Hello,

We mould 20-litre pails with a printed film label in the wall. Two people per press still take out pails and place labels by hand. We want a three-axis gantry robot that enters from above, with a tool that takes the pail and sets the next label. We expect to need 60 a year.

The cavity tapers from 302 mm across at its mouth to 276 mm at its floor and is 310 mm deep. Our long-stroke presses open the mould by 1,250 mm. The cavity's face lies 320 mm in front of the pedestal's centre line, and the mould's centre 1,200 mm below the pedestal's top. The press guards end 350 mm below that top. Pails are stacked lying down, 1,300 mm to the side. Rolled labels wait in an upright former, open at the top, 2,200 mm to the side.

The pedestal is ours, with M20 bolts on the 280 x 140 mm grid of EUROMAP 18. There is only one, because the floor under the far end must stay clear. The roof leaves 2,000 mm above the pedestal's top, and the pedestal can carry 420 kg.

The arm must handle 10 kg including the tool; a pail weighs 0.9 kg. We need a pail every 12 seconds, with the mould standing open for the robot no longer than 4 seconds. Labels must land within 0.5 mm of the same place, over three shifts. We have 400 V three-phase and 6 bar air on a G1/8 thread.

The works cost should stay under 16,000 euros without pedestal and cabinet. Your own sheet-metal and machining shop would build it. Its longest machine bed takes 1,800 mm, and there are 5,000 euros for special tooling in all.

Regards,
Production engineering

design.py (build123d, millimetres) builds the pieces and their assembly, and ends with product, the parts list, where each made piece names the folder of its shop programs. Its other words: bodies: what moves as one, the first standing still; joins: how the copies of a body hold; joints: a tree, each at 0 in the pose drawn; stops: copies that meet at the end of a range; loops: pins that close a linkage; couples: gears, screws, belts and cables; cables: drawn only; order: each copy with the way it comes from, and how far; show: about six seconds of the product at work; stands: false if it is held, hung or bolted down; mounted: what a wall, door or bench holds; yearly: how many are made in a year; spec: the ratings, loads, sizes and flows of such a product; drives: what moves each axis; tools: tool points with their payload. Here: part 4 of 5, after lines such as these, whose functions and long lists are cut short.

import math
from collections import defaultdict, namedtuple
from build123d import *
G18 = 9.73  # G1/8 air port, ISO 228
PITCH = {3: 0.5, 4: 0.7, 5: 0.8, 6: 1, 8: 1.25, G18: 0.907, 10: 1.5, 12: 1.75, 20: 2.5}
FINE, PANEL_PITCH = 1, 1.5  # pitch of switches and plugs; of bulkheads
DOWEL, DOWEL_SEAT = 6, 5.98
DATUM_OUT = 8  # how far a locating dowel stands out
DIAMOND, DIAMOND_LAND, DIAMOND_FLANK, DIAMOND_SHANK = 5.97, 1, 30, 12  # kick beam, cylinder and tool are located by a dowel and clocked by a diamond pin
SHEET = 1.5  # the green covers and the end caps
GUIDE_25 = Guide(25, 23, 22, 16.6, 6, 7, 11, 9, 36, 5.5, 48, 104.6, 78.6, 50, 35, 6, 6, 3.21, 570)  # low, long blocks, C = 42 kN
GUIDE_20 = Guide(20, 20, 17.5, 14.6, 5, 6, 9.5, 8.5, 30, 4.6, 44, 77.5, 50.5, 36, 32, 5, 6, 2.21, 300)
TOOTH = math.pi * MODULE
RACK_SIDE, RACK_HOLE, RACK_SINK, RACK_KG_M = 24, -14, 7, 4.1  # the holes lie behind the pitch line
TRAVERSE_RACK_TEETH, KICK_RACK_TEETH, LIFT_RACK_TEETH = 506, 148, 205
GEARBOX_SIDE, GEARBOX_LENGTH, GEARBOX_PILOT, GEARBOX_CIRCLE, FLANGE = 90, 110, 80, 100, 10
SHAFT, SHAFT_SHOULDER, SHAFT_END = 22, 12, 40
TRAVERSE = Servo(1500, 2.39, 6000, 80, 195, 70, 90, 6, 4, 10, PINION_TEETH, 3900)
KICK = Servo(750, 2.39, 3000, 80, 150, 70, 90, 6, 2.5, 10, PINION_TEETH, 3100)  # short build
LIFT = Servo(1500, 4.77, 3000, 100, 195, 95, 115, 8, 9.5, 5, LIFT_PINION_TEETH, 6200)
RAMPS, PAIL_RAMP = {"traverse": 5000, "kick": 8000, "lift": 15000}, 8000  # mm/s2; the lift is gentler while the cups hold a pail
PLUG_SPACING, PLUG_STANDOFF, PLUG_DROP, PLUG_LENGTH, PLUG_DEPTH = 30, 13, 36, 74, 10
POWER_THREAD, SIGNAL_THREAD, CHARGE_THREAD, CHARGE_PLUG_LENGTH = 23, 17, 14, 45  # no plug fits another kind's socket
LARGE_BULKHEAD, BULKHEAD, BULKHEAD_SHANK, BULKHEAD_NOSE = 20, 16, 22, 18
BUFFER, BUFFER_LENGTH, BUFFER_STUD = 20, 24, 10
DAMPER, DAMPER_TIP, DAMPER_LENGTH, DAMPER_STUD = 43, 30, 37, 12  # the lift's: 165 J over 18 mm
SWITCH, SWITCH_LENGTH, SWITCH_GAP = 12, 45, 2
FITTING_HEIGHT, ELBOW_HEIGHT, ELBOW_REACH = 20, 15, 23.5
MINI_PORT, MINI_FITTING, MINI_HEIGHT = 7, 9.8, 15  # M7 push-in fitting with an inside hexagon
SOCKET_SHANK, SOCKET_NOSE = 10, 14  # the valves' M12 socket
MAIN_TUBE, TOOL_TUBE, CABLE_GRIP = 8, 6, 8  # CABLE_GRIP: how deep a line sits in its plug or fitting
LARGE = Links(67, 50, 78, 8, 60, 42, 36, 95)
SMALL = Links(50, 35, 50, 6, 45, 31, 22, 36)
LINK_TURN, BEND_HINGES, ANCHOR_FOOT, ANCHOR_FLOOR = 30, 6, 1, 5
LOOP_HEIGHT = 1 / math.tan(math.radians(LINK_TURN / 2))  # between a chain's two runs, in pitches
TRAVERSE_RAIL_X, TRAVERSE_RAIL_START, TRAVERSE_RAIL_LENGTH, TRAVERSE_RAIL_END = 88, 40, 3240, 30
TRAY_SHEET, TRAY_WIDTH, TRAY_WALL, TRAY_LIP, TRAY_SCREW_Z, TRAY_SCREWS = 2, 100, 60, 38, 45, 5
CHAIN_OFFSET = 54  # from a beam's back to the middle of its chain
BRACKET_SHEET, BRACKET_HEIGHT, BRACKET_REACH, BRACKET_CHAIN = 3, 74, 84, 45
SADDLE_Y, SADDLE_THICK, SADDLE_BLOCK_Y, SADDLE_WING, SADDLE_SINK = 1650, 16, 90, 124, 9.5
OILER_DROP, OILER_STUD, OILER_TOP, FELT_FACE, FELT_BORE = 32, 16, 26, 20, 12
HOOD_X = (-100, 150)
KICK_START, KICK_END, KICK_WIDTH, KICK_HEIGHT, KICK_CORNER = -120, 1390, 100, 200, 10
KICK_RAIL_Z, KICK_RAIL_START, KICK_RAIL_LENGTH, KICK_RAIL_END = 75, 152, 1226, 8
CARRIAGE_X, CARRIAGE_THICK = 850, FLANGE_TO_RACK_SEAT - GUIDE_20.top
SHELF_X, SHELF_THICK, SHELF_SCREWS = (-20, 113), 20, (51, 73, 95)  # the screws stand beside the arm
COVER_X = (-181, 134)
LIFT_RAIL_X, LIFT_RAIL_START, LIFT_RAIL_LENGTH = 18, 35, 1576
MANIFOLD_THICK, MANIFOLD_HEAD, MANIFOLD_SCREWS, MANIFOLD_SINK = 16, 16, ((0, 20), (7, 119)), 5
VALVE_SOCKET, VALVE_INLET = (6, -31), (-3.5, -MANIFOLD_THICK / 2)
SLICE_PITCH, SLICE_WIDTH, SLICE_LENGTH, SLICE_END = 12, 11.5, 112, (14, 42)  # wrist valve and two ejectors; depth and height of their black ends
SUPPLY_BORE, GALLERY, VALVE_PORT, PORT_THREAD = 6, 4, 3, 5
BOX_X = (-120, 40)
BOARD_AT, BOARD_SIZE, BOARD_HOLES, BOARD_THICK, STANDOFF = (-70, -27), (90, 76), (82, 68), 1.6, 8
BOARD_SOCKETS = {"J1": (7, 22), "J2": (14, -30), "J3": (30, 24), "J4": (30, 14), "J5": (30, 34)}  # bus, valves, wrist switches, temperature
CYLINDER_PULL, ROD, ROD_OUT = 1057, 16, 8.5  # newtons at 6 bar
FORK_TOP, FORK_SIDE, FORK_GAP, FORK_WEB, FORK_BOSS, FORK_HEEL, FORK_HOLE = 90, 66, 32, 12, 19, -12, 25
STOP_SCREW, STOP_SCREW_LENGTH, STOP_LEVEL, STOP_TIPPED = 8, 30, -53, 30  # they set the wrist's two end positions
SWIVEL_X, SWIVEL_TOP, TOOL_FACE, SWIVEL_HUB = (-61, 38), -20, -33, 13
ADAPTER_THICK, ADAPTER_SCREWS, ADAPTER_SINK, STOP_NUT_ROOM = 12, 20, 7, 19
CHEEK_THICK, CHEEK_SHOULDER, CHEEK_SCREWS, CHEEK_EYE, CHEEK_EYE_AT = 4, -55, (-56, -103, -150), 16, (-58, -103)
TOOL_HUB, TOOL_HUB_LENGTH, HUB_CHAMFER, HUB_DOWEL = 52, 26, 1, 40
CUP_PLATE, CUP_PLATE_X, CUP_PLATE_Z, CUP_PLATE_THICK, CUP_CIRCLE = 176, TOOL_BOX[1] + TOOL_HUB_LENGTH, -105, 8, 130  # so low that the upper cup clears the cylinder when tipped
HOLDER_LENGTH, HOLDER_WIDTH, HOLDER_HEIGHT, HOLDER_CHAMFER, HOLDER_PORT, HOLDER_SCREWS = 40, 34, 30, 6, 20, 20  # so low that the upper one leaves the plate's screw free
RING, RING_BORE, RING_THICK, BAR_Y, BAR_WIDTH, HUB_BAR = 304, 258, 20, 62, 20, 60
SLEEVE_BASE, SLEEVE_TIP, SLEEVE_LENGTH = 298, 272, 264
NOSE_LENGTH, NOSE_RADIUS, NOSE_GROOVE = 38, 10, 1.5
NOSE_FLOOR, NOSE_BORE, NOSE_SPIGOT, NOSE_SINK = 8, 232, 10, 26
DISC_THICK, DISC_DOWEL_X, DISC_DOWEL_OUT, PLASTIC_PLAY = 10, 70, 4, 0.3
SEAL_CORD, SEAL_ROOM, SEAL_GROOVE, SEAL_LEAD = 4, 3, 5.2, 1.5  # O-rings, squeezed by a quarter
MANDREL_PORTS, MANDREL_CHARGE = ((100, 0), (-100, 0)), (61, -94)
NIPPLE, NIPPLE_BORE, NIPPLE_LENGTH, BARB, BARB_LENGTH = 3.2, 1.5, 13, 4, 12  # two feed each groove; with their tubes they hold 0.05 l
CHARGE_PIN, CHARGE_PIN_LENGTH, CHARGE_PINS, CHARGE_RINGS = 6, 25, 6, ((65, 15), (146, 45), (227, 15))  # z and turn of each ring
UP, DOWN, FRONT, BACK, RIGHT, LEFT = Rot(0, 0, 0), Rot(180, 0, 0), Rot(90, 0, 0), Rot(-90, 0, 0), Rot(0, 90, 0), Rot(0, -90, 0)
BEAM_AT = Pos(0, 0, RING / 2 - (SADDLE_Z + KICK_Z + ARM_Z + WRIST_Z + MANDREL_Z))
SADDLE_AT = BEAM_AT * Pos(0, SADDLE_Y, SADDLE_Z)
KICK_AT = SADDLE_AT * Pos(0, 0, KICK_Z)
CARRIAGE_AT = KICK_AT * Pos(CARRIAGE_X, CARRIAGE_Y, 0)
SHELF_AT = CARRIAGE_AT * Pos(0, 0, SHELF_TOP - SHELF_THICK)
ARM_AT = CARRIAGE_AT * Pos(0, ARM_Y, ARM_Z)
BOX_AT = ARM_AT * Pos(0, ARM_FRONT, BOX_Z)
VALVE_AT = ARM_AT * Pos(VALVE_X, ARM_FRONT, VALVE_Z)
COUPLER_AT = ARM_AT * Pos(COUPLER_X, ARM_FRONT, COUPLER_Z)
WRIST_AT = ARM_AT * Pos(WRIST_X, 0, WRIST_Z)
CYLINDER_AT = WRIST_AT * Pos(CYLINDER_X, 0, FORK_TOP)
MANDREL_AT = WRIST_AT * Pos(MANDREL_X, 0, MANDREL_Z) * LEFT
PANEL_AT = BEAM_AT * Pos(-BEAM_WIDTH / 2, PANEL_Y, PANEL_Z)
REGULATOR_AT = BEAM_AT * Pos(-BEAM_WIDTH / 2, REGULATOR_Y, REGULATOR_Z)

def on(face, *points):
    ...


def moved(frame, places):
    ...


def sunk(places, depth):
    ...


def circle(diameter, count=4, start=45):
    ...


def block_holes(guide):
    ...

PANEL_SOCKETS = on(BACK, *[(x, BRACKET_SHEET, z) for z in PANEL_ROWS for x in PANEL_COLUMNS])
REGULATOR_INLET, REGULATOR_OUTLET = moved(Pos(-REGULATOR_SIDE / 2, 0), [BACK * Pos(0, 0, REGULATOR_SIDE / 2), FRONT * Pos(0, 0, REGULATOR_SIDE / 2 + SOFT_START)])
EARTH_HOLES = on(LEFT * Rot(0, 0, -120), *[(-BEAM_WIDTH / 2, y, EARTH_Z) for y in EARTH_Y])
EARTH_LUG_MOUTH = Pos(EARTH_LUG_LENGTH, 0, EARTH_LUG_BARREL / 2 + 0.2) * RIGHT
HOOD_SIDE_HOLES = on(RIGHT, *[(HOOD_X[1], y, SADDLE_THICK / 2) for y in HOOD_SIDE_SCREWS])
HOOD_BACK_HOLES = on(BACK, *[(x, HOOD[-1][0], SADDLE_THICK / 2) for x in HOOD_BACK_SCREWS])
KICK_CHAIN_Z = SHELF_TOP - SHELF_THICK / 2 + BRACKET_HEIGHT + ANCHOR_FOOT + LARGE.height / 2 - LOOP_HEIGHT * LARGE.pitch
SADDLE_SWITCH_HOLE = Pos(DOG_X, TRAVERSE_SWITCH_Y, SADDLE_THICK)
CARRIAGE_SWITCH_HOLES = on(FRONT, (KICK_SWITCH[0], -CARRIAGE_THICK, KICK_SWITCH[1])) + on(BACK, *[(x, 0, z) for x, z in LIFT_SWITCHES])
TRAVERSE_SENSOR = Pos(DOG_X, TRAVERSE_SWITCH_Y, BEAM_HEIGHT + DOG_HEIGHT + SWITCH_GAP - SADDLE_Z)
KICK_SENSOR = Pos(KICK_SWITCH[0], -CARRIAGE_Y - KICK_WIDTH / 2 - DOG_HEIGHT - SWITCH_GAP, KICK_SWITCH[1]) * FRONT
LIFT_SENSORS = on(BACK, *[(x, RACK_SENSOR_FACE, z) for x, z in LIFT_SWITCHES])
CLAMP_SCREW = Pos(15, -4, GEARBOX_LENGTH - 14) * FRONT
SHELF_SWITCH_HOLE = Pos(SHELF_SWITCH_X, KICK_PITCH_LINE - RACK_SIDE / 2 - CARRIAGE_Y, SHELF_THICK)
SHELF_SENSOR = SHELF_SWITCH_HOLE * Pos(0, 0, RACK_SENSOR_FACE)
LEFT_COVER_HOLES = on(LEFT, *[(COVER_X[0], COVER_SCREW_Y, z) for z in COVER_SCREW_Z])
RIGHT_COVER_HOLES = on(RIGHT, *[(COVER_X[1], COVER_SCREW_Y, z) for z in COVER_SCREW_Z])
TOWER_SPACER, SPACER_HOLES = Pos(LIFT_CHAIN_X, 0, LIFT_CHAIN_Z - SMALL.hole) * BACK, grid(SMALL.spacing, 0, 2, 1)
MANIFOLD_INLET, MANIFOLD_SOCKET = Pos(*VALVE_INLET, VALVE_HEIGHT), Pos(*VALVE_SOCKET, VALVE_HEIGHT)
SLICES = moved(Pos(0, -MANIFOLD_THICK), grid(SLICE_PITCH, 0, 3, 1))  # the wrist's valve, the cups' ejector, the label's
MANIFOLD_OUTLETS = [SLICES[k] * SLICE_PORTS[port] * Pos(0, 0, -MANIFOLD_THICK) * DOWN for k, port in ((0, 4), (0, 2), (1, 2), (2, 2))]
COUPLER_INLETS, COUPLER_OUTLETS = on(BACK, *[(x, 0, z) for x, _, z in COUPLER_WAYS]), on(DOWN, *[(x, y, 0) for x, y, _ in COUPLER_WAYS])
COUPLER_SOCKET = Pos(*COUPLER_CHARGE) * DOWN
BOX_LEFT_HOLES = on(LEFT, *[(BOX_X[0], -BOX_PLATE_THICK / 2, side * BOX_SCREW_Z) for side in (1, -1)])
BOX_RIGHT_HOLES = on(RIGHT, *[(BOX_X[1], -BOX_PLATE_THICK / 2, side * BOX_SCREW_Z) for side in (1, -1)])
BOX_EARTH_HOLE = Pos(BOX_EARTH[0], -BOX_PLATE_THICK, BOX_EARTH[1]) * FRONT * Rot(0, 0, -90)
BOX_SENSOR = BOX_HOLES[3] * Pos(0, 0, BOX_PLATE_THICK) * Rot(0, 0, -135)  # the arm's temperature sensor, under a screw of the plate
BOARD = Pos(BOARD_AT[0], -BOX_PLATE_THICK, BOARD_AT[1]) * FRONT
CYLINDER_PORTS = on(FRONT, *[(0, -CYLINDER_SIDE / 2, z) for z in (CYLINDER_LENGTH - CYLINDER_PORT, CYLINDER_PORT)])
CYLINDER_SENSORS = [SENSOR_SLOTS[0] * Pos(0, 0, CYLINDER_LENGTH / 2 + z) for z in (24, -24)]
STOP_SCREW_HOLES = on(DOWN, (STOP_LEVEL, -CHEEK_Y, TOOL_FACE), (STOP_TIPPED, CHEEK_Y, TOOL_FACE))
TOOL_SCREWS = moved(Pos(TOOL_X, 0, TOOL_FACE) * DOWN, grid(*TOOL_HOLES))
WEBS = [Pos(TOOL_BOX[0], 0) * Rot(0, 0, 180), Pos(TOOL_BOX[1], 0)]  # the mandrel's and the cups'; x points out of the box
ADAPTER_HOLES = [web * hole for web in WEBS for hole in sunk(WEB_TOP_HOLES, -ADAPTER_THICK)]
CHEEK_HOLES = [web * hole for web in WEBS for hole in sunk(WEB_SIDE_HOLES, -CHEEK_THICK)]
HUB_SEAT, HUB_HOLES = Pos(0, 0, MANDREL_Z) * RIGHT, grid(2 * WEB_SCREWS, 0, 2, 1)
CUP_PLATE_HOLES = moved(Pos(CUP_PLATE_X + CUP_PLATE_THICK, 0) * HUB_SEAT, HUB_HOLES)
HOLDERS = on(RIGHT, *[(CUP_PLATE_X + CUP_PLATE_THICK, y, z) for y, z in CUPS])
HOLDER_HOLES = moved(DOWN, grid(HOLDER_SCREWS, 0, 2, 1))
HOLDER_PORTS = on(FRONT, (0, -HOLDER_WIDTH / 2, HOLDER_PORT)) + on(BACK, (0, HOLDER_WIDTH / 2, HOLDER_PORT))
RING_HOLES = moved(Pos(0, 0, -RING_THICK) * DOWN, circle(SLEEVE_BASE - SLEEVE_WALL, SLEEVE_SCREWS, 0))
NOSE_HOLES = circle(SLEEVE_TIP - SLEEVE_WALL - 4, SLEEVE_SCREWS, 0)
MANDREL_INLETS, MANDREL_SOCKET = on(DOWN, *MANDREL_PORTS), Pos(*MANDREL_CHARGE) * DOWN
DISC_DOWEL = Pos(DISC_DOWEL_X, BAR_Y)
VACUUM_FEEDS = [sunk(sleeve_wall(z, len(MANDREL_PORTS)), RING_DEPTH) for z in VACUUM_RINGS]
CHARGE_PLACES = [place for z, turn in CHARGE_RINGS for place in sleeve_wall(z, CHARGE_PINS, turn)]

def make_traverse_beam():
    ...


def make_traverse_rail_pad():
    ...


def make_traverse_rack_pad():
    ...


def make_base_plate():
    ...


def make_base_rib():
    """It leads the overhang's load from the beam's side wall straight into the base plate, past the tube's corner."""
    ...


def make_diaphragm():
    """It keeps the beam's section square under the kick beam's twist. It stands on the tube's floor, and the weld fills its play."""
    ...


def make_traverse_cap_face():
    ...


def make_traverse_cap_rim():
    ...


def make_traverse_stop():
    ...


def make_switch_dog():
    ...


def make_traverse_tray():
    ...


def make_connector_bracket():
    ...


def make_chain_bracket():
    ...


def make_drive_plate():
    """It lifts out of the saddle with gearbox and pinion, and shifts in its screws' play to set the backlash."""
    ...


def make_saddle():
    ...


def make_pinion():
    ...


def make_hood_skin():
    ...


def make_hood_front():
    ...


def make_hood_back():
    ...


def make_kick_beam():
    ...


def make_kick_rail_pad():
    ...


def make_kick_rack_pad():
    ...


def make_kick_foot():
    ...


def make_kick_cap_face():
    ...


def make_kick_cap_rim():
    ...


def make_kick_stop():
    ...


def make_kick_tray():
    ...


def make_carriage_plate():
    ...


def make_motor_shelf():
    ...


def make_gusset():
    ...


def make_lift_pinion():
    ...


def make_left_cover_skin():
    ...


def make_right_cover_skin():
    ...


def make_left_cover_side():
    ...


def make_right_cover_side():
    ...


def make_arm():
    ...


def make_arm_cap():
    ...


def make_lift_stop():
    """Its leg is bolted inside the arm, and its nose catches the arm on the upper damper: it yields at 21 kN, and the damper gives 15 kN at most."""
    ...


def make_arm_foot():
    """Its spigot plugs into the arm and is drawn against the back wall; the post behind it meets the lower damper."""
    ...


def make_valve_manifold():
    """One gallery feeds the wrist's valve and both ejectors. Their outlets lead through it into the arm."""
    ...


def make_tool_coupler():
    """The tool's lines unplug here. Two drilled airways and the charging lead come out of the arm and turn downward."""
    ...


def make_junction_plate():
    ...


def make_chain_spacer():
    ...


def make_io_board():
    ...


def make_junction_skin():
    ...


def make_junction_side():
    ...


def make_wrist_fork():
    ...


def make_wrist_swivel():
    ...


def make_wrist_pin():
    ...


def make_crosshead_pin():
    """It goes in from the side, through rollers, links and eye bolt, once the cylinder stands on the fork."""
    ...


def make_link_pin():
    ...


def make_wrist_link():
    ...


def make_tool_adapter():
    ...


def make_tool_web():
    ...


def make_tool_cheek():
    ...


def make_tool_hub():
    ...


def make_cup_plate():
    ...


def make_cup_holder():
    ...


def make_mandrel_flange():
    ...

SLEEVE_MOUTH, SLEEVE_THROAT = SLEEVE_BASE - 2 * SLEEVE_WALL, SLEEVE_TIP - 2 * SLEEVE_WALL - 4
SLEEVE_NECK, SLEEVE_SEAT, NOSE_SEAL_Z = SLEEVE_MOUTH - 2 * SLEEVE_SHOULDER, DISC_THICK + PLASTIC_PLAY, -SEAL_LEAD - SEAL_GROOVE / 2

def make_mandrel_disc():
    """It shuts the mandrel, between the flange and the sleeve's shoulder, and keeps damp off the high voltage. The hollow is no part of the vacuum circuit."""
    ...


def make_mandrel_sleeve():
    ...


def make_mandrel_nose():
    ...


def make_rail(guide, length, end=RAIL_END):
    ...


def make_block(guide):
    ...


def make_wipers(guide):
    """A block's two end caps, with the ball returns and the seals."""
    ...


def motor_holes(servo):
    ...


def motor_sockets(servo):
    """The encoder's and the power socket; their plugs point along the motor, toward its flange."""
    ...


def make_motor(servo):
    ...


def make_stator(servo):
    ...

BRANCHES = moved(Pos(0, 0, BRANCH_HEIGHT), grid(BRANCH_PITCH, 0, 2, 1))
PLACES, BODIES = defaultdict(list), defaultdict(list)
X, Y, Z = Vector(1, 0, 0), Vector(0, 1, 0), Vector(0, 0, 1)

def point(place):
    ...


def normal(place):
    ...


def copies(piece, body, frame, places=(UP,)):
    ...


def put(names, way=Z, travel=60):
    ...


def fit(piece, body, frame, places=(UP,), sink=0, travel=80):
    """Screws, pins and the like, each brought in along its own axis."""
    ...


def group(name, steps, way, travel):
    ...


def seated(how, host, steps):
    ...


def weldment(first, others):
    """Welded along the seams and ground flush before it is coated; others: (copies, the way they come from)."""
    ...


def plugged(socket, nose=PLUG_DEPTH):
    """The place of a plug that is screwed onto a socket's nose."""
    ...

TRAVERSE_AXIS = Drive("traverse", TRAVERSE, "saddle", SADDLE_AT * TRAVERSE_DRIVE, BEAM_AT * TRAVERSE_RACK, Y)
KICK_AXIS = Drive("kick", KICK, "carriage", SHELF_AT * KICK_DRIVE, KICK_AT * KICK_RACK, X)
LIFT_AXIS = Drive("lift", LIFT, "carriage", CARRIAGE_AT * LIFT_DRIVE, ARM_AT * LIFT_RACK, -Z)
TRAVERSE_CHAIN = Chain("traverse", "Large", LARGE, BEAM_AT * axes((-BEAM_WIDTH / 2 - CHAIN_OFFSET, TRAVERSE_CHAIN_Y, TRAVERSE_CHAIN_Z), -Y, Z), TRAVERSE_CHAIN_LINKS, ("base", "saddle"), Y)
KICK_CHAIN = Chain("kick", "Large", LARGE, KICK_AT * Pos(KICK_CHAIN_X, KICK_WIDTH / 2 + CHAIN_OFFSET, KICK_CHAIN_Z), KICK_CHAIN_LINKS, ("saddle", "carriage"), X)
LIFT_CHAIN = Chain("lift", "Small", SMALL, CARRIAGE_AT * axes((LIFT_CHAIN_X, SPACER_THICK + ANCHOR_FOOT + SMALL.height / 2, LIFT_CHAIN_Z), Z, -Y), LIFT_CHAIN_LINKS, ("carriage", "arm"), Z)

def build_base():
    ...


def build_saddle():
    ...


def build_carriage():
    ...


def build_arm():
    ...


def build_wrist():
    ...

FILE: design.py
def build_tool():
    body, at = "tool", WRIST_AT
    holder_holes = [holder * hole for holder in HOLDERS for hole in HOLDER_HOLES]
    holders = [
        *put(copies("Cup plate", body, at)),
        *fit("Cup holder", body, at, HOLDERS),
        *fit("Countersunk screw M5x16", body, at, holder_holes, -CUP_PLATE_THICK),
        *fit("Push-in elbow", body, at, CUP_ELBOWS, travel=25),
        *fit("Push-in fitting", body, at * HOLDERS[1], HOLDER_PORTS, travel=25),
        *fit("Port plug", body, at, [HOLDERS[2] * HOLDER_PORTS[0]], travel=25),
    ]
    lid = [
        *put(copies("Mandrel disc", body, MANDREL_AT)),
        *fit("Disc seal", body, MANDREL_AT, sink=-DISC_THICK / 2),
        *fit("Mandrel bulkhead", body, MANDREL_AT, MANDREL_INLETS),
        *fit("Mandrel socket", body, MANDREL_AT, [MANDREL_SOCKET]),
        *fit("Panel nut M16", body, MANDREL_AT, on(UP, *MANDREL_PORTS, MANDREL_CHARGE), -DISC_THICK),
    ]
    nose = fit("Mandrel nose", body, MANDREL_AT, sink=-SLEEVE_LENGTH) + fit("Nose seal", body, MANDREL_AT, [DOWN], SLEEVE_LENGTH + NOSE_SEAL_Z)
    nipples = [step for piece, ring in zip(("Vacuum elbow", "Vacuum tee", "Vacuum tee"), VACUUM_FEEDS) for feed in ring
               for step in put(copies(piece, body, MANDREL_AT, [feed]), normal(MANDREL_AT * feed * DOWN), 30)]

    def hub(seat):
        name = copies("Tool hub", body, seat)
        return group(name[0].lower(), put(name) + seated("press", name[0], fit("Dowel 6x40", body, seat, sink=(HUB_DOWEL - TOOL_HUB_LENGTH) / 2)), normal(seat), 30)

    tool = [
        *put(copies("Tool adapter", body, at)),
        *put(copies("Tool web", body, at, WEBS), -Z),
        *fit("Cap screw M6x16", body, at, ADAPTER_HOLES, ADAPTER_SINK),
        *put(copies("Tool cheek", body, at * Pos(0, -FORK_SIDE / 2 - CHEEK_THICK)), -Y),
        *put(copies("Tool cheek", body, at * Pos(0, FORK_SIDE / 2)), Y),
        *fit("Button screw M5x16", body, at, CHEEK_HOLES),
        *[step for web in WEBS for step in hub(at * web * HUB_SEAT)],
        *group("cup holders", holders, X, 60),
        *fit("Countersunk screw M8x45", body, at, CUP_PLATE_HOLES),  # before the cups, as the upper one hides a screw
        *[step for tip in sunk(HOLDERS, -HOLDER_LENGTH) for step in put(copies("Cup fitting", body, at, [tip]) + copies("Suction cup", body, at, [tip]), X)],
        *fit("Mandrel flange", body, MANDREL_AT),
        *fit("Cap screw M8x50", body, MANDREL_AT, HUB_HOLES, 9),
        *seated("press", "Mandrel flange-1", fit("Dowel 6x20", body, MANDREL_AT, [DISC_DOWEL], RING_THICK - DISC_DOWEL_OUT)),
        *group("mandrel disc", lid, -X, 60),
        *fit("Mandrel sleeve", body, MANDREL_AT),
        *fit("Cap screw M5x30", body, MANDREL_AT, RING_HOLES, 6, 40),
        *seated("glue", "Mandrel sleeve-1", nipples + fit("Charging pin", body, MANDREL_AT, CHARGE_PLACES)),
        *group("mandrel nose", nose, -X, 60),
        *fit("Cap screw M5x25", body, MANDREL_AT, NOSE_HOLES, NOSE_SINK - NOSE_LENGTH - SLEEVE_LENGTH),
    ]
    return [
        *group("tool", tool, -Z, 200),
        *fit("Cap screw M8x20", body, at, TOOL_SCREWS, -ADAPTER_THICK),
        *put(copies("Coupler plug", "arm", CHARGE_PLUGS[0]), -Z, 30),
        *put(copies("Charging plug", body, CHARGE_PLUGS[1]), X, 30),
    ]


def build_chains():
    return [
        *TRAVERSE_CHAIN.build(UP), *TRAVERSE_CHAIN.bolted(0, UP, TRAY_SHEET), *TRAVERSE_CHAIN.bolted(-1, DOWN, BRACKET_SHEET),
        *KICK_CHAIN.build(UP), *KICK_CHAIN.bolted(0, UP, TRAY_SHEET), *KICK_CHAIN.bolted(-1, DOWN, BRACKET_SHEET),
        *fit("Chain spacer", "carriage", CARRIAGE_AT, [TOWER_SPACER]),
        *LIFT_CHAIN.build(DOWN),
        *fit("Countersunk screw M5x35", "carriage", UP, LIFT_CHAIN.feet(0, DOWN), -ANCHOR_FLOOR),
        *fit("Countersunk screw M5x35", "arm", UP, LIFT_CHAIN.feet(-1, DOWN), -ANCHOR_FLOOR),
    ]


def build_covers():
    hood = weldment(copies("Hood skin", "saddle", SADDLE_AT), [(copies("Hood back", "saddle", SADDLE_AT * Pos(HOOD_X[0], 0)), -X),
                                                               (copies("Hood front", "saddle", SADDLE_AT * Pos(HOOD_X[1] - SHEET, 0)), X)])
    left = weldment(copies("Left cover skin", "carriage", CARRIAGE_AT), [(copies("Left cover side", "carriage", CARRIAGE_AT * Pos(COVER_X[0], 0)), -X)])
    right = weldment(copies("Right cover skin", "carriage", CARRIAGE_AT), [(copies("Right cover side", "carriage", CARRIAGE_AT * Pos(COVER_X[1] - SHEET, 0)), X)])
    box = weldment(copies("Junction skin", "arm", BOX_AT), [(copies("Junction side", "arm", BOX_AT * Pos(x, 0)), way) for x, way in ((BOX_X[0], -X), (BOX_X[1] - SHEET, X))])
    return [
        *group("hood", hood, Z, 360),
        *fit("Button screw M5x10", "saddle", SADDLE_AT, HOOD_SIDE_HOLES + HOOD_BACK_HOLES),
        *group("left cover", left, -X, 250),
        *group("right cover", right, X, 200),
        *fit("Button screw M4x10", "carriage", CARRIAGE_AT, LEFT_COVER_HOLES + RIGHT_COVER_HOLES),
        *group("junction cover", box, -Y, 100),
        *fit("Button screw M4x10", "arm", BOX_AT, BOX_LEFT_HOLES + BOX_RIGHT_HOLES),
    ]


CYLINDER_ELBOWS = [port * Rot(0, 0, turn) for port, turn in zip(CYLINDER_PORTS, (90, 115))]
CUP_ELBOWS = [HOLDERS[cup] * HOLDER_PORTS[port] * Rot(0, 0, turn) for cup, port, turn in ((0, 1, 0), (0, 0, 180), (2, 1, 180))]
CHARGE_PLUGS = [plugged(socket, BULKHEAD_NOSE) for socket in (COUPLER_AT * COUPLER_SOCKET, MANDREL_AT * MANDREL_SOCKET)]
VALVE_PLUG = plugged(VALVE_AT * MANIFOLD_SOCKET, SOCKET_NOSE)
ORDER = [*build_base(), *build_saddle(), *build_carriage(), *build_arm(), *build_wrist(), *build_tool(), *build_chains(), *build_covers()]


# ---------------------------------------------------------------- cables and air lines
POWER, ENCODER, SENSOR, SENSOR_LEAD = (10, "#ee7b30 plastic"), (7, "#4f9a62 plastic"), (4, "black rubber"), (3, "black rubber")
BUS, VALVE_CABLE, HIGH_VOLTAGE, EARTH = (7, "grey plastic"), (6, "black rubber"), (5, "black rubber"), (4, "#a9b92c plastic")
VALVE_LEAD = (2, "black rubber")
AIR, TOOL_AIR = (MAIN_TUBE, "#b81f38 plastic"), (TOOL_TUBE, "#b81f38 plastic")
LANES = [(across, layer) for layer in (-15, -5, 3, 12) for across in (15, 0, -15)]  # in the large chains, ordered as the sockets are
EARTH_LANE = (-24, 12)


def cable(kind, *ways):
    return {"d": kind[0], "finish": kind[1], "through": sum(ways, [])}


def via(body, frame, *stations):
    """Stations of a cable's way: x, y, z and its heading there."""
    return [[body, point(frame * Pos(*at)), normal(frame * Plane(at, z_dir=heading).location)] for *at, heading in stations]


def out_of(body, mouth, grip=CABLE_GRIP):
    return via(body, mouth, (0, 0, -grip, Z), (0, 0, 2, Z))


def into(body, mouth, grip=CABLE_GRIP):
    return via(body, mouth, (0, 0, 2, -Z), (0, 0, -grip, -Z))


def to_saddle(across, layer):
    return TRAVERSE_CHAIN.lane(across, layer) + via("saddle", KICK_AT, (-86, KICK_WIDTH / 2 + CHAIN_OFFSET - across, KICK_CHAIN_Z - layer, X))


def trunk(line, chains):
    """From a socket of the connector bracket through so many of the three chains."""
    (across, layer), k = LANES[line], line % 3
    way = out_of("base", PANEL_AT * PANEL_SOCKETS[line] * DOWN * Pos(0, 0, BULKHEAD_SHANK)) + to_saddle(across, layer)
    if chains > 1:
        way += KICK_CHAIN.lane(-across, -layer)
    if chains > 2:
        way += via("carriage", CARRIAGE_AT, (-26 - 11 * k, 140, 277, Z - 3 * X - 7 * Y), (-54 - 11 * k, 80, 289, 3 * Z - 2 * X - 7 * Y)) + LIFT_CHAIN.lane(12 * (k - 1), 0)
    return way


def axis_cables():
    def three(k, drive, frame, sensor, power, encoder, switch):
        plugs, chains = moved(drive.motor_at, [socket * DOWN * Pos(0, 0, PLUG_LENGTH) for socket in motor_sockets(drive.servo)]), min(k + 1, 2)
        return [cable(POWER, trunk(k, chains), via(drive.body, frame, *power), into(drive.body, plugs[1])),
                cable(ENCODER, trunk(k + 3, chains), via(drive.body, frame, *encoder), into(drive.body, plugs[0])),
                cable(SENSOR, trunk(k + 6, chains), via(drive.body, frame, *switch), into(drive.body, frame * sensor * Pos(0, 0, SWITCH_LENGTH), 0))]

    def over_beam(x, z):
        return [(x - 70, 89, z, X), (x, 80, 185, Z), (x, 35, 230, -Y), (x, -32, 230, -Y), (x, -80, 175, -Z)]

    return [
        *three(0, TRAVERSE_AXIS, SADDLE_AT, TRAVERSE_SENSOR, [*over_beam(100, 122), (84, -136, 114, -X - Y)], [*over_beam(112, 112), (78, -148, 100, -2 * X - Y)],
               [(-56, 75, 94, 2 * X - Y - 2 * Z)]),
        *three(1, KICK_AXIS, CARRIAGE_AT, KICK_SENSOR, [(-24, 145, 235, X + Z - 8 * Y)], [(-17, 153, 252, X + 2 * Z - 5 * Y)],
               [(-28, 150, 257, -Y), (-26, 60, 260, -Y), (14, 20, 262, X), (70, 20, 262, X), (106, -16, 262, -Y), (106, -52, 226, -Z), (106, -52, 20, -Z)]),
        *three(2, LIFT_AXIS, CARRIAGE_AT, LIFT_SENSORS[0], [(-45, 203, 290, Z), (-55, 161, 330, -X - 4 * Y), (-70, 118, 290, -X - 4 * Z), (-78.5, 160, 251, Y)],
               [(-33, 203, 295, Z), (-60, 158, 349, -X - 2 * Y), (-98, 110, 297, -X - 3 * Z), (-108.5, 160, 251, Y)],
               [(-22, 203, 290, Z), (-26, 163, 325, -Y), (-30, 76, 322, -Y), (-34, 36, 280, -Z), (-30, 36, 138, -Z)]),
        cable(SENSOR, out_of("carriage", CARRIAGE_AT * LIFT_SENSORS[1] * Pos(0, 0, SWITCH_LENGTH), 0), via("carriage", CARRIAGE_AT, (-38, 32, 330, -Z), (-38, 30, 140, -Z)),
              into("carriage", CARRIAGE_AT * LIFT_SENSORS[0] * Pos(0, 0, SWITCH_LENGTH), 0)),
        cable(SENSOR, out_of("carriage", SHELF_AT * SHELF_SENSOR * Pos(0, 0, SWITCH_LENGTH), 0),
              via("carriage", CARRIAGE_AT, (40, 20, 257, X), (70, 20, 257, X), (106, -16, 257, -Y), (106, -47, 226, -Z), (106, -47, 18, -Z)),
              into("carriage", CARRIAGE_AT * KICK_SENSOR * Pos(0, 0, SWITCH_LENGTH), 0)),
    ]

def arm_cables():
    sockets = {name: BOX_AT * BOARD * Pos(*at, STANDOFF + BOARD_THICK + CABLE_GRIP) for name, at in BOARD_SOCKETS.items()}
    tip, nose, elbow = Pos(0, 0, FITTING_HEIGHT), Pos(0, 0, BULKHEAD_NOSE), Pos(ELBOW_REACH, 0, ELBOW_HEIGHT) * RIGHT
    cups, ports = [WRIST_AT * place * elbow for place in CUP_ELBOWS], [CYLINDER_AT * place * elbow for place in CYLINDER_ELBOWS]
    valves, inlets = moved(VALVE_AT, sunk(MANIFOLD_OUTLETS, -MINI_HEIGHT)), moved(COUPLER_AT, sunk(COUPLER_INLETS, -MINI_HEIGHT))
    outlets = moved(COUPLER_AT, [COUPLER_OUTLETS[0] * tip, *moved(COUPLER_OUTLETS[1], BRANCHES)])
    pins = moved(MANDREL_AT, sunk(CHARGE_PLACES, CHARGE_PIN_LENGTH + 2))
    leads = [plug * DOWN * Pos(0, 0, CHARGE_PLUG_LENGTH) for plug in CHARGE_PLUGS]

    def box(*stations):
        return via("arm", BOX_AT, *stations)

    def arm(*stations):
        return via("arm", ARM_AT, *stations)

    def tool(*stations):
        return via("tool", WRIST_AT, *stations)

    def down_the_arm(x):
        return box((x, -12, -18, Y), (x, 0, -18, Y), (x, 30, -48, -Z))

    def inside(socket):
        return out_of("tool", MANDREL_AT * socket * DOWN * Pos(0, 0, BULKHEAD_SHANK))

    def label_tubes(k):
        """From a bulkhead to the groove at the tip, and from nipple to nipple back to the root."""
        way, (root, middle, tip) = 1 - 2 * k, [[MANDREL_AT * ring[k] * Pos(0, 0, -NIPPLE_LENGTH) * side * Pos(0, 0, BARB_LENGTH) for side in (LEFT, RIGHT)] for ring in VACUUM_FEEDS]
        loop = via("tool", MANDREL_AT, (84 * way, 0, 120, Z), (78 * way, 0, 215, Z), (102 * way, 0, 239, way * X))
        return [cable(TOOL_AIR, inside(MANDREL_INLETS[k]), loop, into("tool", tip[0])),
                *[cable(TOOL_AIR, out_of("tool", start[1]), into("tool", end[0])) for start, end in ((tip, middle), (middle, root))]]

    def along_back(mouth, rise):
        """The station by the arm's back wall where the bend from a fitting ends."""
        x, _, z = (ARM_AT.inverse() * mouth).position
        return arm((x, 11, z + rise, -Z))

    def from_valve(k):
        return out_of("arm", valves[k]) + along_back(valves[k], -20)

    return [
        cable(AIR, out_of("base", REGULATOR_AT * REGULATOR_OUTLET * tip), into("base", PANEL_AT * PANEL_SOCKETS[10] * nose)),
        cable(EARTH, out_of("base", BEAM_AT * EARTH_HOLES[0] * EARTH_LUG_MOUTH), via("base", BEAM_AT, (-168, 1679, 95, -3 * X - 2 * Y - Z)),
              to_saddle(*EARTH_LANE), KICK_CHAIN.lane(-EARTH_LANE[0], -EARTH_LANE[1]),
              via("carriage", CARRIAGE_AT, (-58, 140, 279, Z - 3 * X - 7 * Y), (-83, 80, 293, 3 * Z - 2 * X - 7 * Y)), LIFT_CHAIN.lane(15, -7),
              box((-84, -44, 8, X + Y - Z), (-58, -22, 10, 2 * X + Y + Z)), into("arm", BOX_AT * BOX_EARTH_HOLE * EARTH_LUG_MOUTH)),
        cable(BUS, trunk(9, 3), into("arm", sockets["J1"])[1:]),
        cable(SENSOR_LEAD, out_of("arm", sockets["J5"]), box((-28, -42, 11, 2 * X + Z)), into("arm", BOX_AT * BOX_SENSOR * EARTH_LUG_MOUTH)),
        cable(AIR, trunk(10, 3), box((-38, -48, -18, X)), down_the_arm(-4), arm((-4, 5, 400, -Z), (-4, -22.5, 349, -2 * Y - Z), (-4, -39, 320, -Z)),
              into("arm", VALVE_AT * MANIFOLD_INLET * tip)),
        cable(VALVE_CABLE, out_of("arm", sockets["J2"]), box((-22, -54, -42, 3 * X + 2 * Z)), down_the_arm(6), arm((7, 5, 400, -Z), (9, -22.5, 351, -3 * Y - Z)),
              into("arm", VALVE_PLUG * DOWN * Pos(0, 0, 52))),
        *[cable(VALVE_LEAD, out_of("arm", VALVE_AT * station * Pos(0, VALVE_SOCKET[1] + MANIFOLD_THICK, SLICE_LENGTH), 0)[:1],
                into("arm", VALVE_AT * MANIFOLD_SOCKET * Pos(3 * (k - 1), 0, -SOCKET_SHANK) * DOWN)) for k, station in enumerate(SLICES)],
        *[cable(SENSOR_LEAD, out_of("arm", sockets[name]), box((-28, -42, -7 - 7 * k, 2 * X + (k - 1) * Z)), down_the_arm(-11 - 4 * k),
                arm((-22 - 4 * k, 0, 300, -Z), (-22 - 4 * k, -8 + 4 * k, 150, -Z), (-1, -8 + 4 * k, 102, -Z), (-1, -22, 86 - 4 * k, -Y), (-16 - 2 * k, -38 + 4 * k, 58, -X - 3 * Z), (-21 - 6 * k, -38, -10, -Z),
                    (-21 - 5 * k, -46 + k, -46 - 45 * k, -Z)),
                into("arm", CYLINDER_AT * CYLINDER_SENSORS[k] * LEFT, 0)) for k, name in enumerate(("J3", "J4"))],
        cable(TOOL_AIR, from_valve(1), arm((-3, 6, 135, X - Y - 3 * Z), (13, -2, 104, -Z), (13, -22, 85, -Y), (-7, -48, 60, -Z)), into("arm", ports[0])),
        cable(TOOL_AIR, out_of("arm", valves[0]), arm((-14, 11, 183, -X - 3 * Z), (-12, 4, 135, X - Y - 3 * Z), (5, -2, 106, -Z), (5, -22, 87, -Y), (-15, -47, 60, -Z), (-19, -52, -38, -Z)),
              into("arm", ports[1])),
        *[cable(TOOL_AIR, from_valve(2 + k), along_back(inlet, 20), into("arm", inlet)) for k, inlet in enumerate(inlets)],
        cable(TOOL_AIR, out_of("arm", outlets[2]), arm((-3, -69, -115, -X - 4 * Z)), tool((-44, -58, -22, -Z), (-63, -50, -50, -3 * X + Y), (-84, -42, -22, 4 * Z + Y), (-84, -18, 10, 2 * Y + Z)),
              into("tool", MANDREL_AT * MANDREL_INLETS[0] * nose)),
        cable(TOOL_AIR, out_of("arm", outlets[1]), arm((-10, -69, -115, -X - 4 * Z)), tool((-72, -66, -30, -X - 6 * Z), (-86, -50, -140, Y - 4 * Z), (-90, -20, -178, 3 * Y - Z)),
              into("tool", MANDREL_AT * MANDREL_INLETS[1] * nose)),
        cable(TOOL_AIR, out_of("arm", outlets[0]), arm((6, -50, -50, -X - 2 * Y - 8 * Z), (-12, -62, -115, -X - 4 * Z)),
              tool((-76, -57, -50, -Z), (-66, -57, -125, X - 3 * Z), (-5, -52, -175, X), (43, -37.5, -170, 5 * X + Y + Z)), into("tool", cups[0])),
        *[cable(TOOL_AIR, out_of("tool", cup), into("tool", WRIST_AT * HOLDERS[1] * port * tip)) for cup, port in zip(cups[1:], HOLDER_PORTS)],
        cable(HIGH_VOLTAGE, trunk(11, 3), box((-36, -63, -24, X)), down_the_arm(14),
              arm((28, 2, 900, -Z), (28, 2, 260, -Z), (28, -6, 67, -Z), (28, -25, 50, -Y)), into("arm", COUPLER_AT * COUPLER_SOCKET * DOWN * Pos(0, 0, BULKHEAD_SHANK))),
        cable(HIGH_VOLTAGE, out_of("arm", leads[0]), arm((10, -52, -110, -Z)),
              tool((16, -52, -25, -Z), (-24, -58, -86, -3 * X - Y), (-52, -88, -46, 3 * Z - Y)), into("tool", leads[1])),
        cable(HIGH_VOLTAGE, inside(MANDREL_SOCKET), *[via("tool", pin, (0, 0, 0, Y)) for pin in pins]),
        *label_tubes(0),
        *label_tubes(1),
    ]


# ---------------------------------------------------------------- the working cycle
def clock(way, length, speed, ramp):
    """The seconds in which an axis covers this much of a move from rest to rest."""
    if way > length / 2:
        return 2 * clock(length / 2, length, speed, ramp) - clock(length - way, length, speed, ramp)
    run_up = min(way, speed ** 2 / (2 * ramp))
    return math.sqrt(2 * run_up / ramp) + (way - run_up) / speed


def working_cycle():
    """The wrist stays level while the cups hold a pail: the pails are nested lying, as they leave the mould. It tips only to fetch a label."""
    traverse, kick, lift = TRAVERSE_CHAIN, KICK_CHAIN, LIFT_CHAIN
    moves = [  # chain, links that its bend has rolled at the end, wrist angle at the end, pail on the cups
        (traverse, -10, 0, False), (lift, -11, 0, False),  # into the open mould
        (kick, 1, 0, False), (kick, -2, 0, True), (kick, 0, 0, True), (lift, 0, 0, True),  # take the pail, set the label, out
        (traverse, 0, 0, True), (lift, -3, 0, True), (kick, 1, 0, True), (kick, 0, 0, False),  # push the pail onto the stack, and let go
        (traverse, 6, 90, False), (lift, -6, 90, False), (lift, 0, 90, False), (traverse, 0, 0, False),  # dip into the label former
    ]
    speeds = {drive.axis: drive.rating()["speed"] for drive in (TRAVERSE_AXIS, KICK_AXIS, LIFT_AXIS)}
    steps, rolled, wrist = [], defaultdict(int), 0
    for chain, goal, angle, pail in moves:
        goals = [0, *[move[1] for move in moves if move[0] is chain]]
        free = (chain.fixed + min(goals) - 1, chain.fixed + max(goals) + BEND_HINGES)  # these and the end bracket's pivot take the bend's rise and fall
        hinges = [k for k in range(chain.count) if k not in free]  # the others lie on their stops, or roll through the bend
        count, stride, ramp = abs(goal - rolled[chain]), abs(chain.stride), min(RAMPS[chain.axis], PAIL_RAMP if pail else math.inf)
        times = [clock(k * stride, count * stride, speeds[chain.axis], ramp) for k in range(count + 1)]
        for k in range(1, count + 1):
            pose = chain.pose(rolled[chain] + k * (goal - rolled[chain]) // count, hinges)
            steps.append({"move": {**pose, "wrist": round(wrist + (angle - wrist) * times[k] / times[-1], 1)},
                          "seconds": math.ceil(1000 * (times[k] - times[k - 1])) / 1000, "steady": count > 1})
        rolled[chain], wrist = goal, angle
    return steps


# ---------------------------------------------------------------- list of pieces
GREEN, SLATE, ANODISED = "#8cc63f paint", "#566074 paint", "aluminium"
DC01, S355, ALU = "steel DC01", "structural steel S355", "aluminium 6061-T6"


def made(material, finish, *names):
    return {name: {"folder": name.lower().replace(" ", "_"), "material": material, "finish": finish} for name in names}


def bought(name, material, finish, grams, *threads, **more):
    return {"bought": name, "material": material, "finish": finish, "grams": round(grams, 1), **({"threads": sum(threads, [])} if threads else {}), **more}


def threads(places, size, depth, male=False, pitch=None):
    return [{"male": male, "d": size, "pitch": pitch or PITCH[size], "from": point(place), "to": point(place * Pos(0, 0, -depth))} for place in places]


def stud(size, length, pitch=None, place=UP):
    return threads([place], size, length, True, pitch)


def guideway(name, guide, length):
    unit = f"profile rail and carriage {guide.size}, {length} long, two preloaded blocks"
    return {f"{name} rail": bought(unit, "bearing steel", "ground steel", guide.kg_m * length),
            f"{name} block": bought(unit, "bearing steel", "ground steel", guide.grams - 30, threads(block_holes(guide), guide.thread, guide.deep)),
            f"{name} block wipers": bought(unit, "acetal (POM)", "black plastic", 30)}


def servo_unit(name, servo):
    motor = f"AC servo motor 400 V {servo.watts} W, {servo.torque} N m, {servo.rpm} rpm, absolute encoder, 24 V brake {servo.brake} N m"
    gearbox = f"planetary gearbox size {GEARBOX_SIDE}, {servo.ratio}:1, 110 N m, for motor flange {servo.side}"
    share = servo.grams / 100
    sockets = [threads([socket], size, PLUG_DEPTH, True, FINE) for socket, size in zip(motor_sockets(servo), (SIGNAL_THREAD, POWER_THREAD))]
    return {f"{name} motor": bought(motor, "aluminium", "#2b2d36 paint", 26 * share, *sockets),
            f"{name} motor stator": bought(motor, "electrical steel", "copper", 33 * share),
            f"{name} motor rotor": bought(motor, "steel", "steel", 20 * share),
            f"{name} motor bearing": bought(motor, "bearing steel", "ground steel", 2 * share),
            f"{name} motor encoder": bought(motor, "aluminium", "black plastic", 2 * share),
            f"{name} motor brake": bought(motor, "steel", "zinc steel", 15 * share),
            f"{name} gearbox": bought(gearbox, "steel", "aluminium", 2000, threads(moved(DOWN, circle(GEARBOX_CIRCLE)), 6, FLANGE), threads(motor_holes(servo), servo.screw, 16)),
            f"{name} gearbox input": bought(gearbox, "steel", "steel", 380, threads(sunk([CLAMP_SCREW], 5), 6, 13)),
            f"{name} gearbox output": bought(gearbox, "steel", "ground steel", 950, threads([Pos(0, 0, -SHAFT_END) * DOWN], 8, 19))}


def energy_chain(size, links):
    unit = f"energy chain {links.width} x {links.height}, pitch {links.pitch}, radius {LOOP_HEIGHT * links.pitch / 2:.0f}, with end brackets and strain relief"
    return {f"{size} chain {part}": bought(unit, "PA6-GF30", "#23252c plastic", links.grams) for part in ("link", "fixed end", "moving end")}


SCREW_STANDARDS = {"Cap screw": "ISO4762", "Button screw": "ISO7380", "Countersunk screw": "ISO10642", "Set screw": "ISO4026"}
CYLINDER = "compact pneumatic cylinder, bore 50, stroke 60, 10 bar, air cushions of 2.8 J at both ends, dowel holes in both caps, two magnetic sensors 24 V PNP"
VALVE = "5/3 solenoid valve for a sub-base, closed centre, 200 l/min, 8 bar, two coils 24 V 1 W, with gasket and lead"
EJECTOR = "compact vacuum ejector for a sub-base, nozzle 1.0, latching suction valve and blow-off valve 24 V 1 W, vacuum switch, silencer, with gasket and lead"
FELT = "felt lubrication pinion module 2, 18 teeth, on its hollow axle"
CUP = "bellows suction cup 60 mm, 1.5 folds, silicone, G1/8 male"
WRIST_BEARING = "flanged ball bearing F6001-2RS, 12 x 28 x 8"
BULKHEAD_THREAD = stud(BULKHEAD, BULKHEAD_SHANK, PANEL_PITCH)
PIECES = {
    **made(S355, SLATE, "Traverse beam", "Base plate", "Kick beam", "Kick foot"),
    **made(DC01, GREEN, "Traverse cap face", "Kick cap face", "Traverse cap rim", "Kick cap rim"),
    **made(DC01, GREEN, "Hood skin", "Hood front", "Hood back", "Left cover skin", "Left cover side", "Right cover skin", "Right cover side",
           "Junction skin", "Junction side"),
    **made(DC01, "#262b33 paint", "Traverse tray", "Kick tray", "Chain bracket", "Connector bracket"),
    **made(ALU, ANODISED, "Traverse stop", "Saddle", "Drive plate", "Kick stop", "Carriage plate", "Motor shelf", "Arm cap", "Arm foot", "Junction plate", "Chain spacer",
           "Wrist fork", "Tool adapter", "Tool web", "Cup plate", "Mandrel flange"),
    **made(ALU, SLATE, "Gusset"),
    **made(ALU, "black anodised", "Cup holder"),
    **made("aluminium 6063-T6", ANODISED, "Arm"),
    **made("aluminium 7075-T6", ANODISED, "Wrist swivel"),
    **made("alloy steel 42CrMo4", "blackened steel", "Pinion", "Lift pinion", "Wrist pin", "Link pin", "Crosshead pin"),
    **made("steel C45", "blackened steel", "Wrist link"),
    **made("free-cutting steel 11SMnPb30", "zinc steel", "Switch dog"),
    **made("ABS", "#d3d4cf plastic", "Mandrel sleeve"),
    **made("ABS", "#c3c6b2 plastic", "Mandrel nose"),
    **made("phenolic laminate", "#c9a878 plastic", "Mandrel disc"),
    **made("FR4", "green", "IO board"),
    **made(S355, SLATE, "Traverse rail pad", "Traverse rack pad", "Kick rail pad", "Kick rack pad", "Base rib", "Diaphragm"),
    **made(ALU, ANODISED, "Tool coupler", "Valve manifold", "Tool cheek", "Tool hub"),
    **made("aluminium 7075-T6", ANODISED, "Lift stop"),
    **guideway("Traverse", GUIDE_25, TRAVERSE_RAIL_LENGTH), **guideway("Kick", GUIDE_20, KICK_RAIL_LENGTH), **guideway("Lift", GUIDE_20, LIFT_RAIL_LENGTH),
    **servo_unit("Traverse", TRAVERSE), **servo_unit("Kick", KICK), **servo_unit("Lift", LIFT),
    **energy_chain("Large", LARGE), **energy_chain("Small", SMALL),
    **{name: bought(f"gear rack module 2, 24 x 24, {teeth} teeth, hardened", "steel C45", "blackened steel", RACK_KG_M * teeth * TOOTH)
       for name, teeth in (("Traverse rack", TRAVERSE_RACK_TEETH), ("Kick rack", KICK_RACK_TEETH), ("Lift rack", LIFT_RACK_TEETH))},
    **{name: {"bought": name.replace(kind, standard)} for name in PLACES for kind, standard in SCREW_STANDARDS.items() if name.startswith(kind)},
    **{name: {"bought": f"ORING {bore - 2 * SEAL_ROOM}x{SEAL_CORD}"} for name, bore in (("Disc seal", SLEEVE_MOUTH), ("Nose seal", SLEEVE_THROAT))},
    "Lock nut M5": {"bought": "ISO7040 M5"},
    "Axle nut": {"bought": "ISO4035 M16x1.5"},
    "Earth washer": {"bought": "ISO7089 M5"},
    "Rod nut": {"bought": "ISO4035 M10"},
    "Stop nut": {"bought": "ISO4035 M8"},
    "Switch nut": {"bought": "ISO4035 M12x1"},
    "Dowel 6x20": {"bought": "ISO2338 6x20"},
    "Dowel 6x30": {"bought": "ISO2338 6x30"},
    "Dowel 6x40": {"bought": "ISO2338 6x40"},
    "Diamond pin": bought(f"hardened diamond locating pin, head {DIAMOND} h6 x {DATUM_OUT} with lands of {DIAMOND_LAND}, shank {DOWEL} m6 x {DIAMOND_SHANK}", "hardened steel", "ground steel", 3.6),
    "Charging pin": bought("charging electrode 20 kV: emitter needle with a potted series resistor of 100 megohm, 6 x 25", "PBT-GF30", "#d3d4cf plastic", 2),
    "Vacuum tee": bought("barbed reducing tee 4 - 3.2 - 4, vacuum to 10 bar", "PA6", "#d3d4cf plastic", 0.4),
    "Vacuum elbow": bought("barbed reducing elbow 4 - 3.2, vacuum to 10 bar", "PA6", "#d3d4cf plastic", 0.3),
    "Cap washer": bought("self-adhesive rubber washer 5.5 x 12 x 1.5", "rubber EPDM", "black rubber", 0.2),
    "E-clip": {"bought": "DIN6799 8"},
    "Circlip": bought("shaft circlip DIN 471 12 x 1", "spring steel", "blackened steel", 0.6, flexible=True),
    "Key": bought("gearbox shaft key, round-ended, 6 wide, 6 high, 20 long", "steel C45", "steel", 5),
    "End washer": bought("large washer DIN 440 M8, 9 x 28 x 3", "steel", "zinc steel", 13),
    "Standoff": bought("hexagon standoff M3 x 8, male-female", "brass", "nickel", 2, stud(3, 6), threads([Pos(0, 0, STANDOFF)], 3, 6)),
    **{f"Panel nut M{size}": bought(f"panel nut M{size} x {PANEL_PITCH}", "brass", "nickel", grams, threads([DOWN], size, 4, pitch=PANEL_PITCH))
       for size, grams in ((LARGE_BULKHEAD, 7), (BULKHEAD, 5))},
    "Earth lug": bought("crimp ring terminal M5, 4 mm2", "copper", "tin", 2),
    "Temperature sensor": bought("Pt1000 temperature sensor, class A, in a ring terminal M5, with 3 mm lead", "copper", "tin", 3),
    "Arm grommet": bought("oblong rubber grommet 37 x 19, for a wall of 5", "rubber EPDM", "black rubber", 2),
    "Junction grommet": bought("oblong rubber grommet 43 x 19, for a wall of 15", "rubber EPDM", "black rubber", 4),
    "Buffer": bought("parabolic buffer 20 x 24, stud M6", "polyurethane on steel", "black rubber", 12, stud(6, BUFFER_STUD)),
    "Damper": bought("profile damper 43 x 37, stroke 18, 165 J, screw M8", "polyester elastomer on steel", "black rubber", 50, stud(8, DAMPER_STUD)),
    "Felt pinion": bought(FELT, "felt", "#d8d2c0 plastic", 8),
    "Felt pinion axle": bought(FELT, "steel", "zinc steel", 90, stud(OILER_STUD, OILER_TOP, PANEL_PITCH, DOWN), threads([Pos(0, 0, OILER_TOP)], G18, 9)),
    "Lubricator": bought("single-point lubricator 30 ml, G1/8", "PA6", "#e0b020 plastic", 75, stud(G18, 7)),
    "Plug M23": bought("keyed power plug M23, 8 pins, 630 V 20 A, for 10 mm cable", "zinc", "nickel", 110, threads([UP], POWER_THREAD, PLUG_DEPTH, pitch=FINE)),
    "Plug M17": bought("keyed encoder plug M17, 12 pins, 60 V 3 A, for 7 mm cable", "zinc", "nickel", 70, threads([UP], SIGNAL_THREAD, PLUG_DEPTH, pitch=FINE)),
    **{name: bought("keyed high-voltage plug 20 kV 1 mA", "PBT-GF30", finish, 12, threads([UP], CHARGE_THREAD, PLUG_DEPTH, pitch=FINE))
       for name, finish in (("Charging plug", "black plastic"), ("Coupler plug", "white plastic"))},
    "Plug M12": bought("keyed plug M12 A, 12 pins, 30 V 1.5 A", "PA6", "black plastic", 20, threads([UP], 12, 10, pitch=FINE)),
    "Bulkhead M23": bought("keyed power bulkhead socket M23, 8 pins, 630 V 20 A", "zinc", "nickel", 80, stud(LARGE_BULKHEAD, BULKHEAD_SHANK, PANEL_PITCH)),
    "Bulkhead M17": bought("keyed encoder bulkhead socket M17, 12 pins, 60 V 3 A", "zinc", "nickel", 50, BULKHEAD_THREAD),
    "Bulkhead M12": bought("keyed bulkhead socket M12 A, 5 pins, 60 V 4 A", "brass", "nickel", 35, BULKHEAD_THREAD),
    "Charging bulkhead": bought("high-voltage bulkhead socket 20 kV 1 mA", "PBT-GF30", "white plastic", 15, BULKHEAD_THREAD),
    "Mandrel socket": bought("high-voltage bulkhead socket with face seal, 20 kV 1 mA", "PBT-GF30", "black plastic", 15, BULKHEAD_THREAD,
                             stud(CHARGE_THREAD, PLUG_DEPTH, FINE, Pos(0, 0, BULKHEAD_NOSE))),
    "Air bulkhead": bought("push-in bulkhead fitting, 8 mm tube, 10 bar", "brass", "nickel", 35, BULKHEAD_THREAD),
    "Mandrel bulkhead": bought("push-in bulkhead fitting with face seal, 6 mm tube, vacuum to 10 bar", "brass", "black plastic", 30, BULKHEAD_THREAD),
    "Inductive switch": bought("inductive proximity sensor M12 x 45, 24 V, PNP, normally closed, 4 mm", "brass", "nickel", 25, stud(SWITCH, SWITCH_LENGTH, FINE, DOWN)),
    "Cylinder switch": bought(CYLINDER, "PA6", "black plastic", 3),
    "Filter regulator": bought("air filter-regulator G1/8, 0.5 to 10 bar, with soft-start valve and pressure switch", "aluminium", "aluminium", 650, threads([REGULATOR_INLET, REGULATOR_OUTLET], G18, 9)),
    "Wrist valve": bought(VALVE, "aluminium", "#aab2c4 paint", 50),
    "Wrist valve coils": bought(VALVE, "PA6", "black plastic", 15),
    "Ejector": bought(EJECTOR, "aluminium", "#aab2c4 paint", 65),
    "Ejector silencer": bought(EJECTOR, "PA6", "black plastic", 5),
    "Valve socket": bought("keyed flange socket M12 A, 12 pins, 30 V 1.5 A", "brass", "nickel", 16, stud(BULKHEAD, SOCKET_SHANK, PANEL_PITCH), stud(12, PLUG_DEPTH, FINE, Pos(0, 0, SOCKET_NOSE))),
    "Coupler socket": bought("high-voltage bulkhead socket 20 kV 1 mA", "PBT-GF30", "white plastic", 15, BULKHEAD_THREAD, stud(CHARGE_THREAD, PLUG_DEPTH, FINE, Pos(0, 0, BULKHEAD_NOSE))),
    "Gallery plug": bought("screw plug M5 with seal", "brass", "nickel", 1.5, stud(5, PORT_THREAD - 1)),
    "Exhaust silencer": bought("flat sintered silencer M5", "brass", "nickel", 2, stud(5, PORT_THREAD - 1)),
    "Mini fitting": bought("push-in fitting M7 with inside hexagon, 6 mm tube, vacuum to 10 bar", "brass", "nickel", 5, stud(MINI_PORT, PORT_THREAD, FINE)),
    "Branch fitting": bought("swivelling push-in Y fitting G1/8, two 6 mm tubes, vacuum to 10 bar", "brass", "black plastic", 17, stud(G18, 6)),
    "Supply fitting": bought("push-in fitting G1/8, 8 mm tube, 10 bar", "brass", "black plastic", 12, stud(G18, 6)),
    "Push-in fitting": bought("push-in fitting G1/8, 6 mm tube, 10 bar", "brass", "black plastic", 11, stud(G18, 6)),
    "Push-in elbow": bought("swivelling banjo connector G1/8 for 6 mm air tube, 10 bar", "brass", "black plastic", 14, stud(G18, 6)),
    "Throttle": bought("banjo exhaust throttle with check valve, G1/8 for 6 mm air tube, 10 bar", "brass", "black plastic", 22, stud(G18, 6)),
    "Port plug": bought("screw plug G1/8 with seal", "brass", "nickel", 6, stud(G18, 6)),
    "Wrist cylinder": bought(CYLINDER, "aluminium", "aluminium", 690, threads(CYLINDER_PORTS, G18, 7.5)),
    "Wrist cylinder rod": bought(CYLINDER, "stainless steel", "stainless steel", 190, threads([Pos(0, 0, -ROD_OUT) * DOWN], 10, 16)),
    "Eye bolt": bought("eye bolt DIN 444 M10 x 35", "steel", "blackened steel", 35, stud(10, 23, place=Pos(0, 0, 35))),
    "Crank bush": bought("wrapped bush 10 x 12 x 12", "bronze", "bronze", 3),
    "Wrist bearing": bought(WRIST_BEARING, "bearing steel", "ground steel", 16),
    "Wrist bearing inner": bought(WRIST_BEARING, "bearing steel", "ground steel", 8),
    "Guide roller": bought("sintered bush 10 x 14 x 25", "sintered bronze", "bronze", 12.5),
    "Rest button": bought("hardened rest button 10 x 3, shank 6", "hardened steel", "ground steel", 3),
    "Cup fitting": bought(CUP, "aluminium", "#b02a3c paint", 6, stud(G18, 7.5)),
    "Suction cup": bought(CUP, "silicone rubber", "#c2304a rubber", 15, flexible=True),
}
PIECES["Saddle"]["threads"] = threads([SADDLE_SWITCH_HOLE], SWITCH, SADDLE_THICK, pitch=FINE)
PIECES["Carriage plate"]["threads"] = threads(CARRIAGE_SWITCH_HOLES, SWITCH, CARRIAGE_THICK, pitch=FINE)
PIECES["Motor shelf"]["threads"] = threads([SHELF_SWITCH_HOLE], SWITCH, SHELF_THICK, pitch=FINE)
PIECES["Wrist swivel"]["threads"] = threads(STOP_SCREW_HOLES, STOP_SCREW, SWIVEL_TOP - TOOL_FACE)
PIECES["Valve manifold"]["threads"] = threads(MANIFOLD_OUTLETS, MINI_PORT, PORT_THREAD + 2, pitch=FINE) + threads([MANIFOLD_SOCKET], BULKHEAD, MANIFOLD_HEAD, pitch=PANEL_PITCH)
PIECES["Tool coupler"]["threads"] = threads(COUPLER_INLETS, MINI_PORT, PORT_THREAD + 2, pitch=FINE) + threads([COUPLER_SOCKET], BULKHEAD, BULKHEAD_SHANK + 2.5, pitch=PANEL_PITCH)


def placed(name, piece):
    return [place * piece for place in PLACES[name]]


if __name__ == "__main__":
    assembly = Compound(children=[
        *placed("Traverse beam", make_traverse_beam()),  # Traverse beam
        *placed("Base plate", make_base_plate()),  # Base plate
        *placed("Kick beam", make_kick_beam()),  # Kick beam
        *placed("Kick foot", make_kick_foot()),  # Kick foot
        *placed("Traverse rail pad", make_traverse_rail_pad()),  # Traverse rail pad
        *placed("Traverse rack pad", make_traverse_rack_pad()),  # Traverse rack pad
        *placed("Kick rail pad", make_kick_rail_pad()),  # Kick rail pad
        *placed("Kick rack pad", make_kick_rack_pad()),  # Kick rack pad
        *placed("Base rib", make_base_rib()),  # Base rib
        *placed("Diaphragm", make_diaphragm()),  # Diaphragm
        *placed("Traverse cap face", make_traverse_cap_face()),  # Traverse cap face
        *placed("Kick cap face", make_kick_cap_face()),  # Kick cap face
        *placed("Traverse cap rim", make_traverse_cap_rim()),  # Traverse cap rim
        *placed("Kick cap rim", make_kick_cap_rim()),  # Kick cap rim
        *placed("Hood skin", make_hood_skin()),  # Hood skin
        *placed("Hood front", make_hood_front()),  # Hood front
        *placed("Hood back", make_hood_back()),  # Hood back
        *placed("Left cover skin", make_left_cover_skin()),  # Left cover skin
        *placed("Left cover side", make_left_cover_side()),  # Left cover side
        *placed("Right cover skin", make_right_cover_skin()),  # Right cover skin
        *placed("Right cover side", make_right_cover_side()),  # Right cover side
        *placed("Junction skin", make_junction_skin()),  # Junction skin
        *placed("Junction side", make_junction_side()),  # Junction side
        *placed("Traverse tray", make_traverse_tray()),  # Traverse tray
        *placed("Kick tray", make_kick_tray()),  # Kick tray
        *placed("Chain bracket", make_chain_bracket()),  # Chain bracket
        *placed("Connector bracket", make_connector_bracket()),  # Connector bracket
        *placed("Traverse stop", make_traverse_stop()),  # Traverse stop
        *placed("Saddle", make_saddle()),  # Saddle
        *placed("Drive plate", make_drive_plate()),  # Drive plate
        *placed("Kick stop", make_kick_stop()),  # Kick stop
        *placed("Carriage plate", make_carriage_plate()),  # Carriage plate
        *placed("Motor shelf", make_motor_shelf()),  # Motor shelf
        *placed("Arm cap", make_arm_cap()),  # Arm cap
        *placed("Arm foot", make_arm_foot()),  # Arm foot
        *placed("Junction plate", make_junction_plate()),  # Junction plate
        *placed("Chain spacer", make_chain_spacer()),  # Chain spacer
        *placed("Wrist fork", make_wrist_fork()),  # Wrist fork
        *placed("Tool adapter", make_tool_adapter()),  # Tool adapter
        *placed("Tool web", make_tool_web()),  # Tool web
        *placed("Tool cheek", make_tool_cheek()),  # Tool cheek
        *placed("Tool hub", make_tool_hub()),  # Tool hub
        *placed("Tool coupler", make_tool_coupler()),  # Tool coupler
        *placed("Valve manifold", make_valve_manifold()),  # Valve manifold

        *placed("Lift stop", make_lift_stop()),  # Lift stop
        *placed("Cup plate", make_cup_plate()),  # Cup plate
        *placed("Mandrel flange", make_mandrel_flange()),  # Mandrel flange
        *placed("Gusset", make_gusset()),  # Gusset
        *placed("Cup holder", make_cup_holder()),  # Cup holder
        *placed("Arm", make_arm()),  # Arm
        *placed("Wrist swivel", make_wrist_swivel()),  # Wrist swivel
        *placed("Pinion", make_pinion()),  # Pinion
        *placed("Lift pinion", make_lift_pinion()),  # Lift pinion
        *placed("Wrist pin", make_wrist_pin()),  # Wrist pin
        *placed("Link pin", make_link_pin()),  # Link pin
        *placed("Crosshead pin", make_crosshead_pin()),  # Crosshead pin
        *placed("Wrist link", make_wrist_link()),  # Wrist link
        *placed("Switch dog", make_switch_dog()),  # Switch dog
        *placed("Mandrel sleeve", make_mandrel_sleeve()),  # Mandrel sleeve
        *placed("Mandrel nose", make_mandrel_nose()),  # Mandrel nose
        *placed("Mandrel disc", make_mandrel_disc()),  # Mandrel disc
        *placed("IO board", make_io_board()),  # IO board
        *placed("Traverse rail", make_rail(GUIDE_25, TRAVERSE_RAIL_LENGTH, TRAVERSE_RAIL_END)),  # Traverse rail
        *placed("Traverse block", make_block(GUIDE_25)),  # Traverse block
        *placed("Traverse block wipers", make_wipers(GUIDE_25)),  # Traverse block wipers
        *placed("Kick rail", make_rail(GUIDE_20, KICK_RAIL_LENGTH, KICK_RAIL_END)),  # Kick rail
        *placed("Kick block", make_block(GUIDE_20)),  # Kick block
        *placed("Kick block wipers", make_wipers(GUIDE_20)),  # Kick block wipers
        *placed("Lift rail", make_rail(GUIDE_20, LIFT_RAIL_LENGTH)),  # Lift rail
        *placed("Lift block", make_block(GUIDE_20)),  # Lift block
        *placed("Lift block wipers", make_wipers(GUIDE_20)),  # Lift block wipers
        *placed("Traverse motor", make_motor(TRAVERSE)),  # Traverse motor
        *placed("Traverse motor stator", make_stator(TRAVERSE)),  # Traverse motor stator
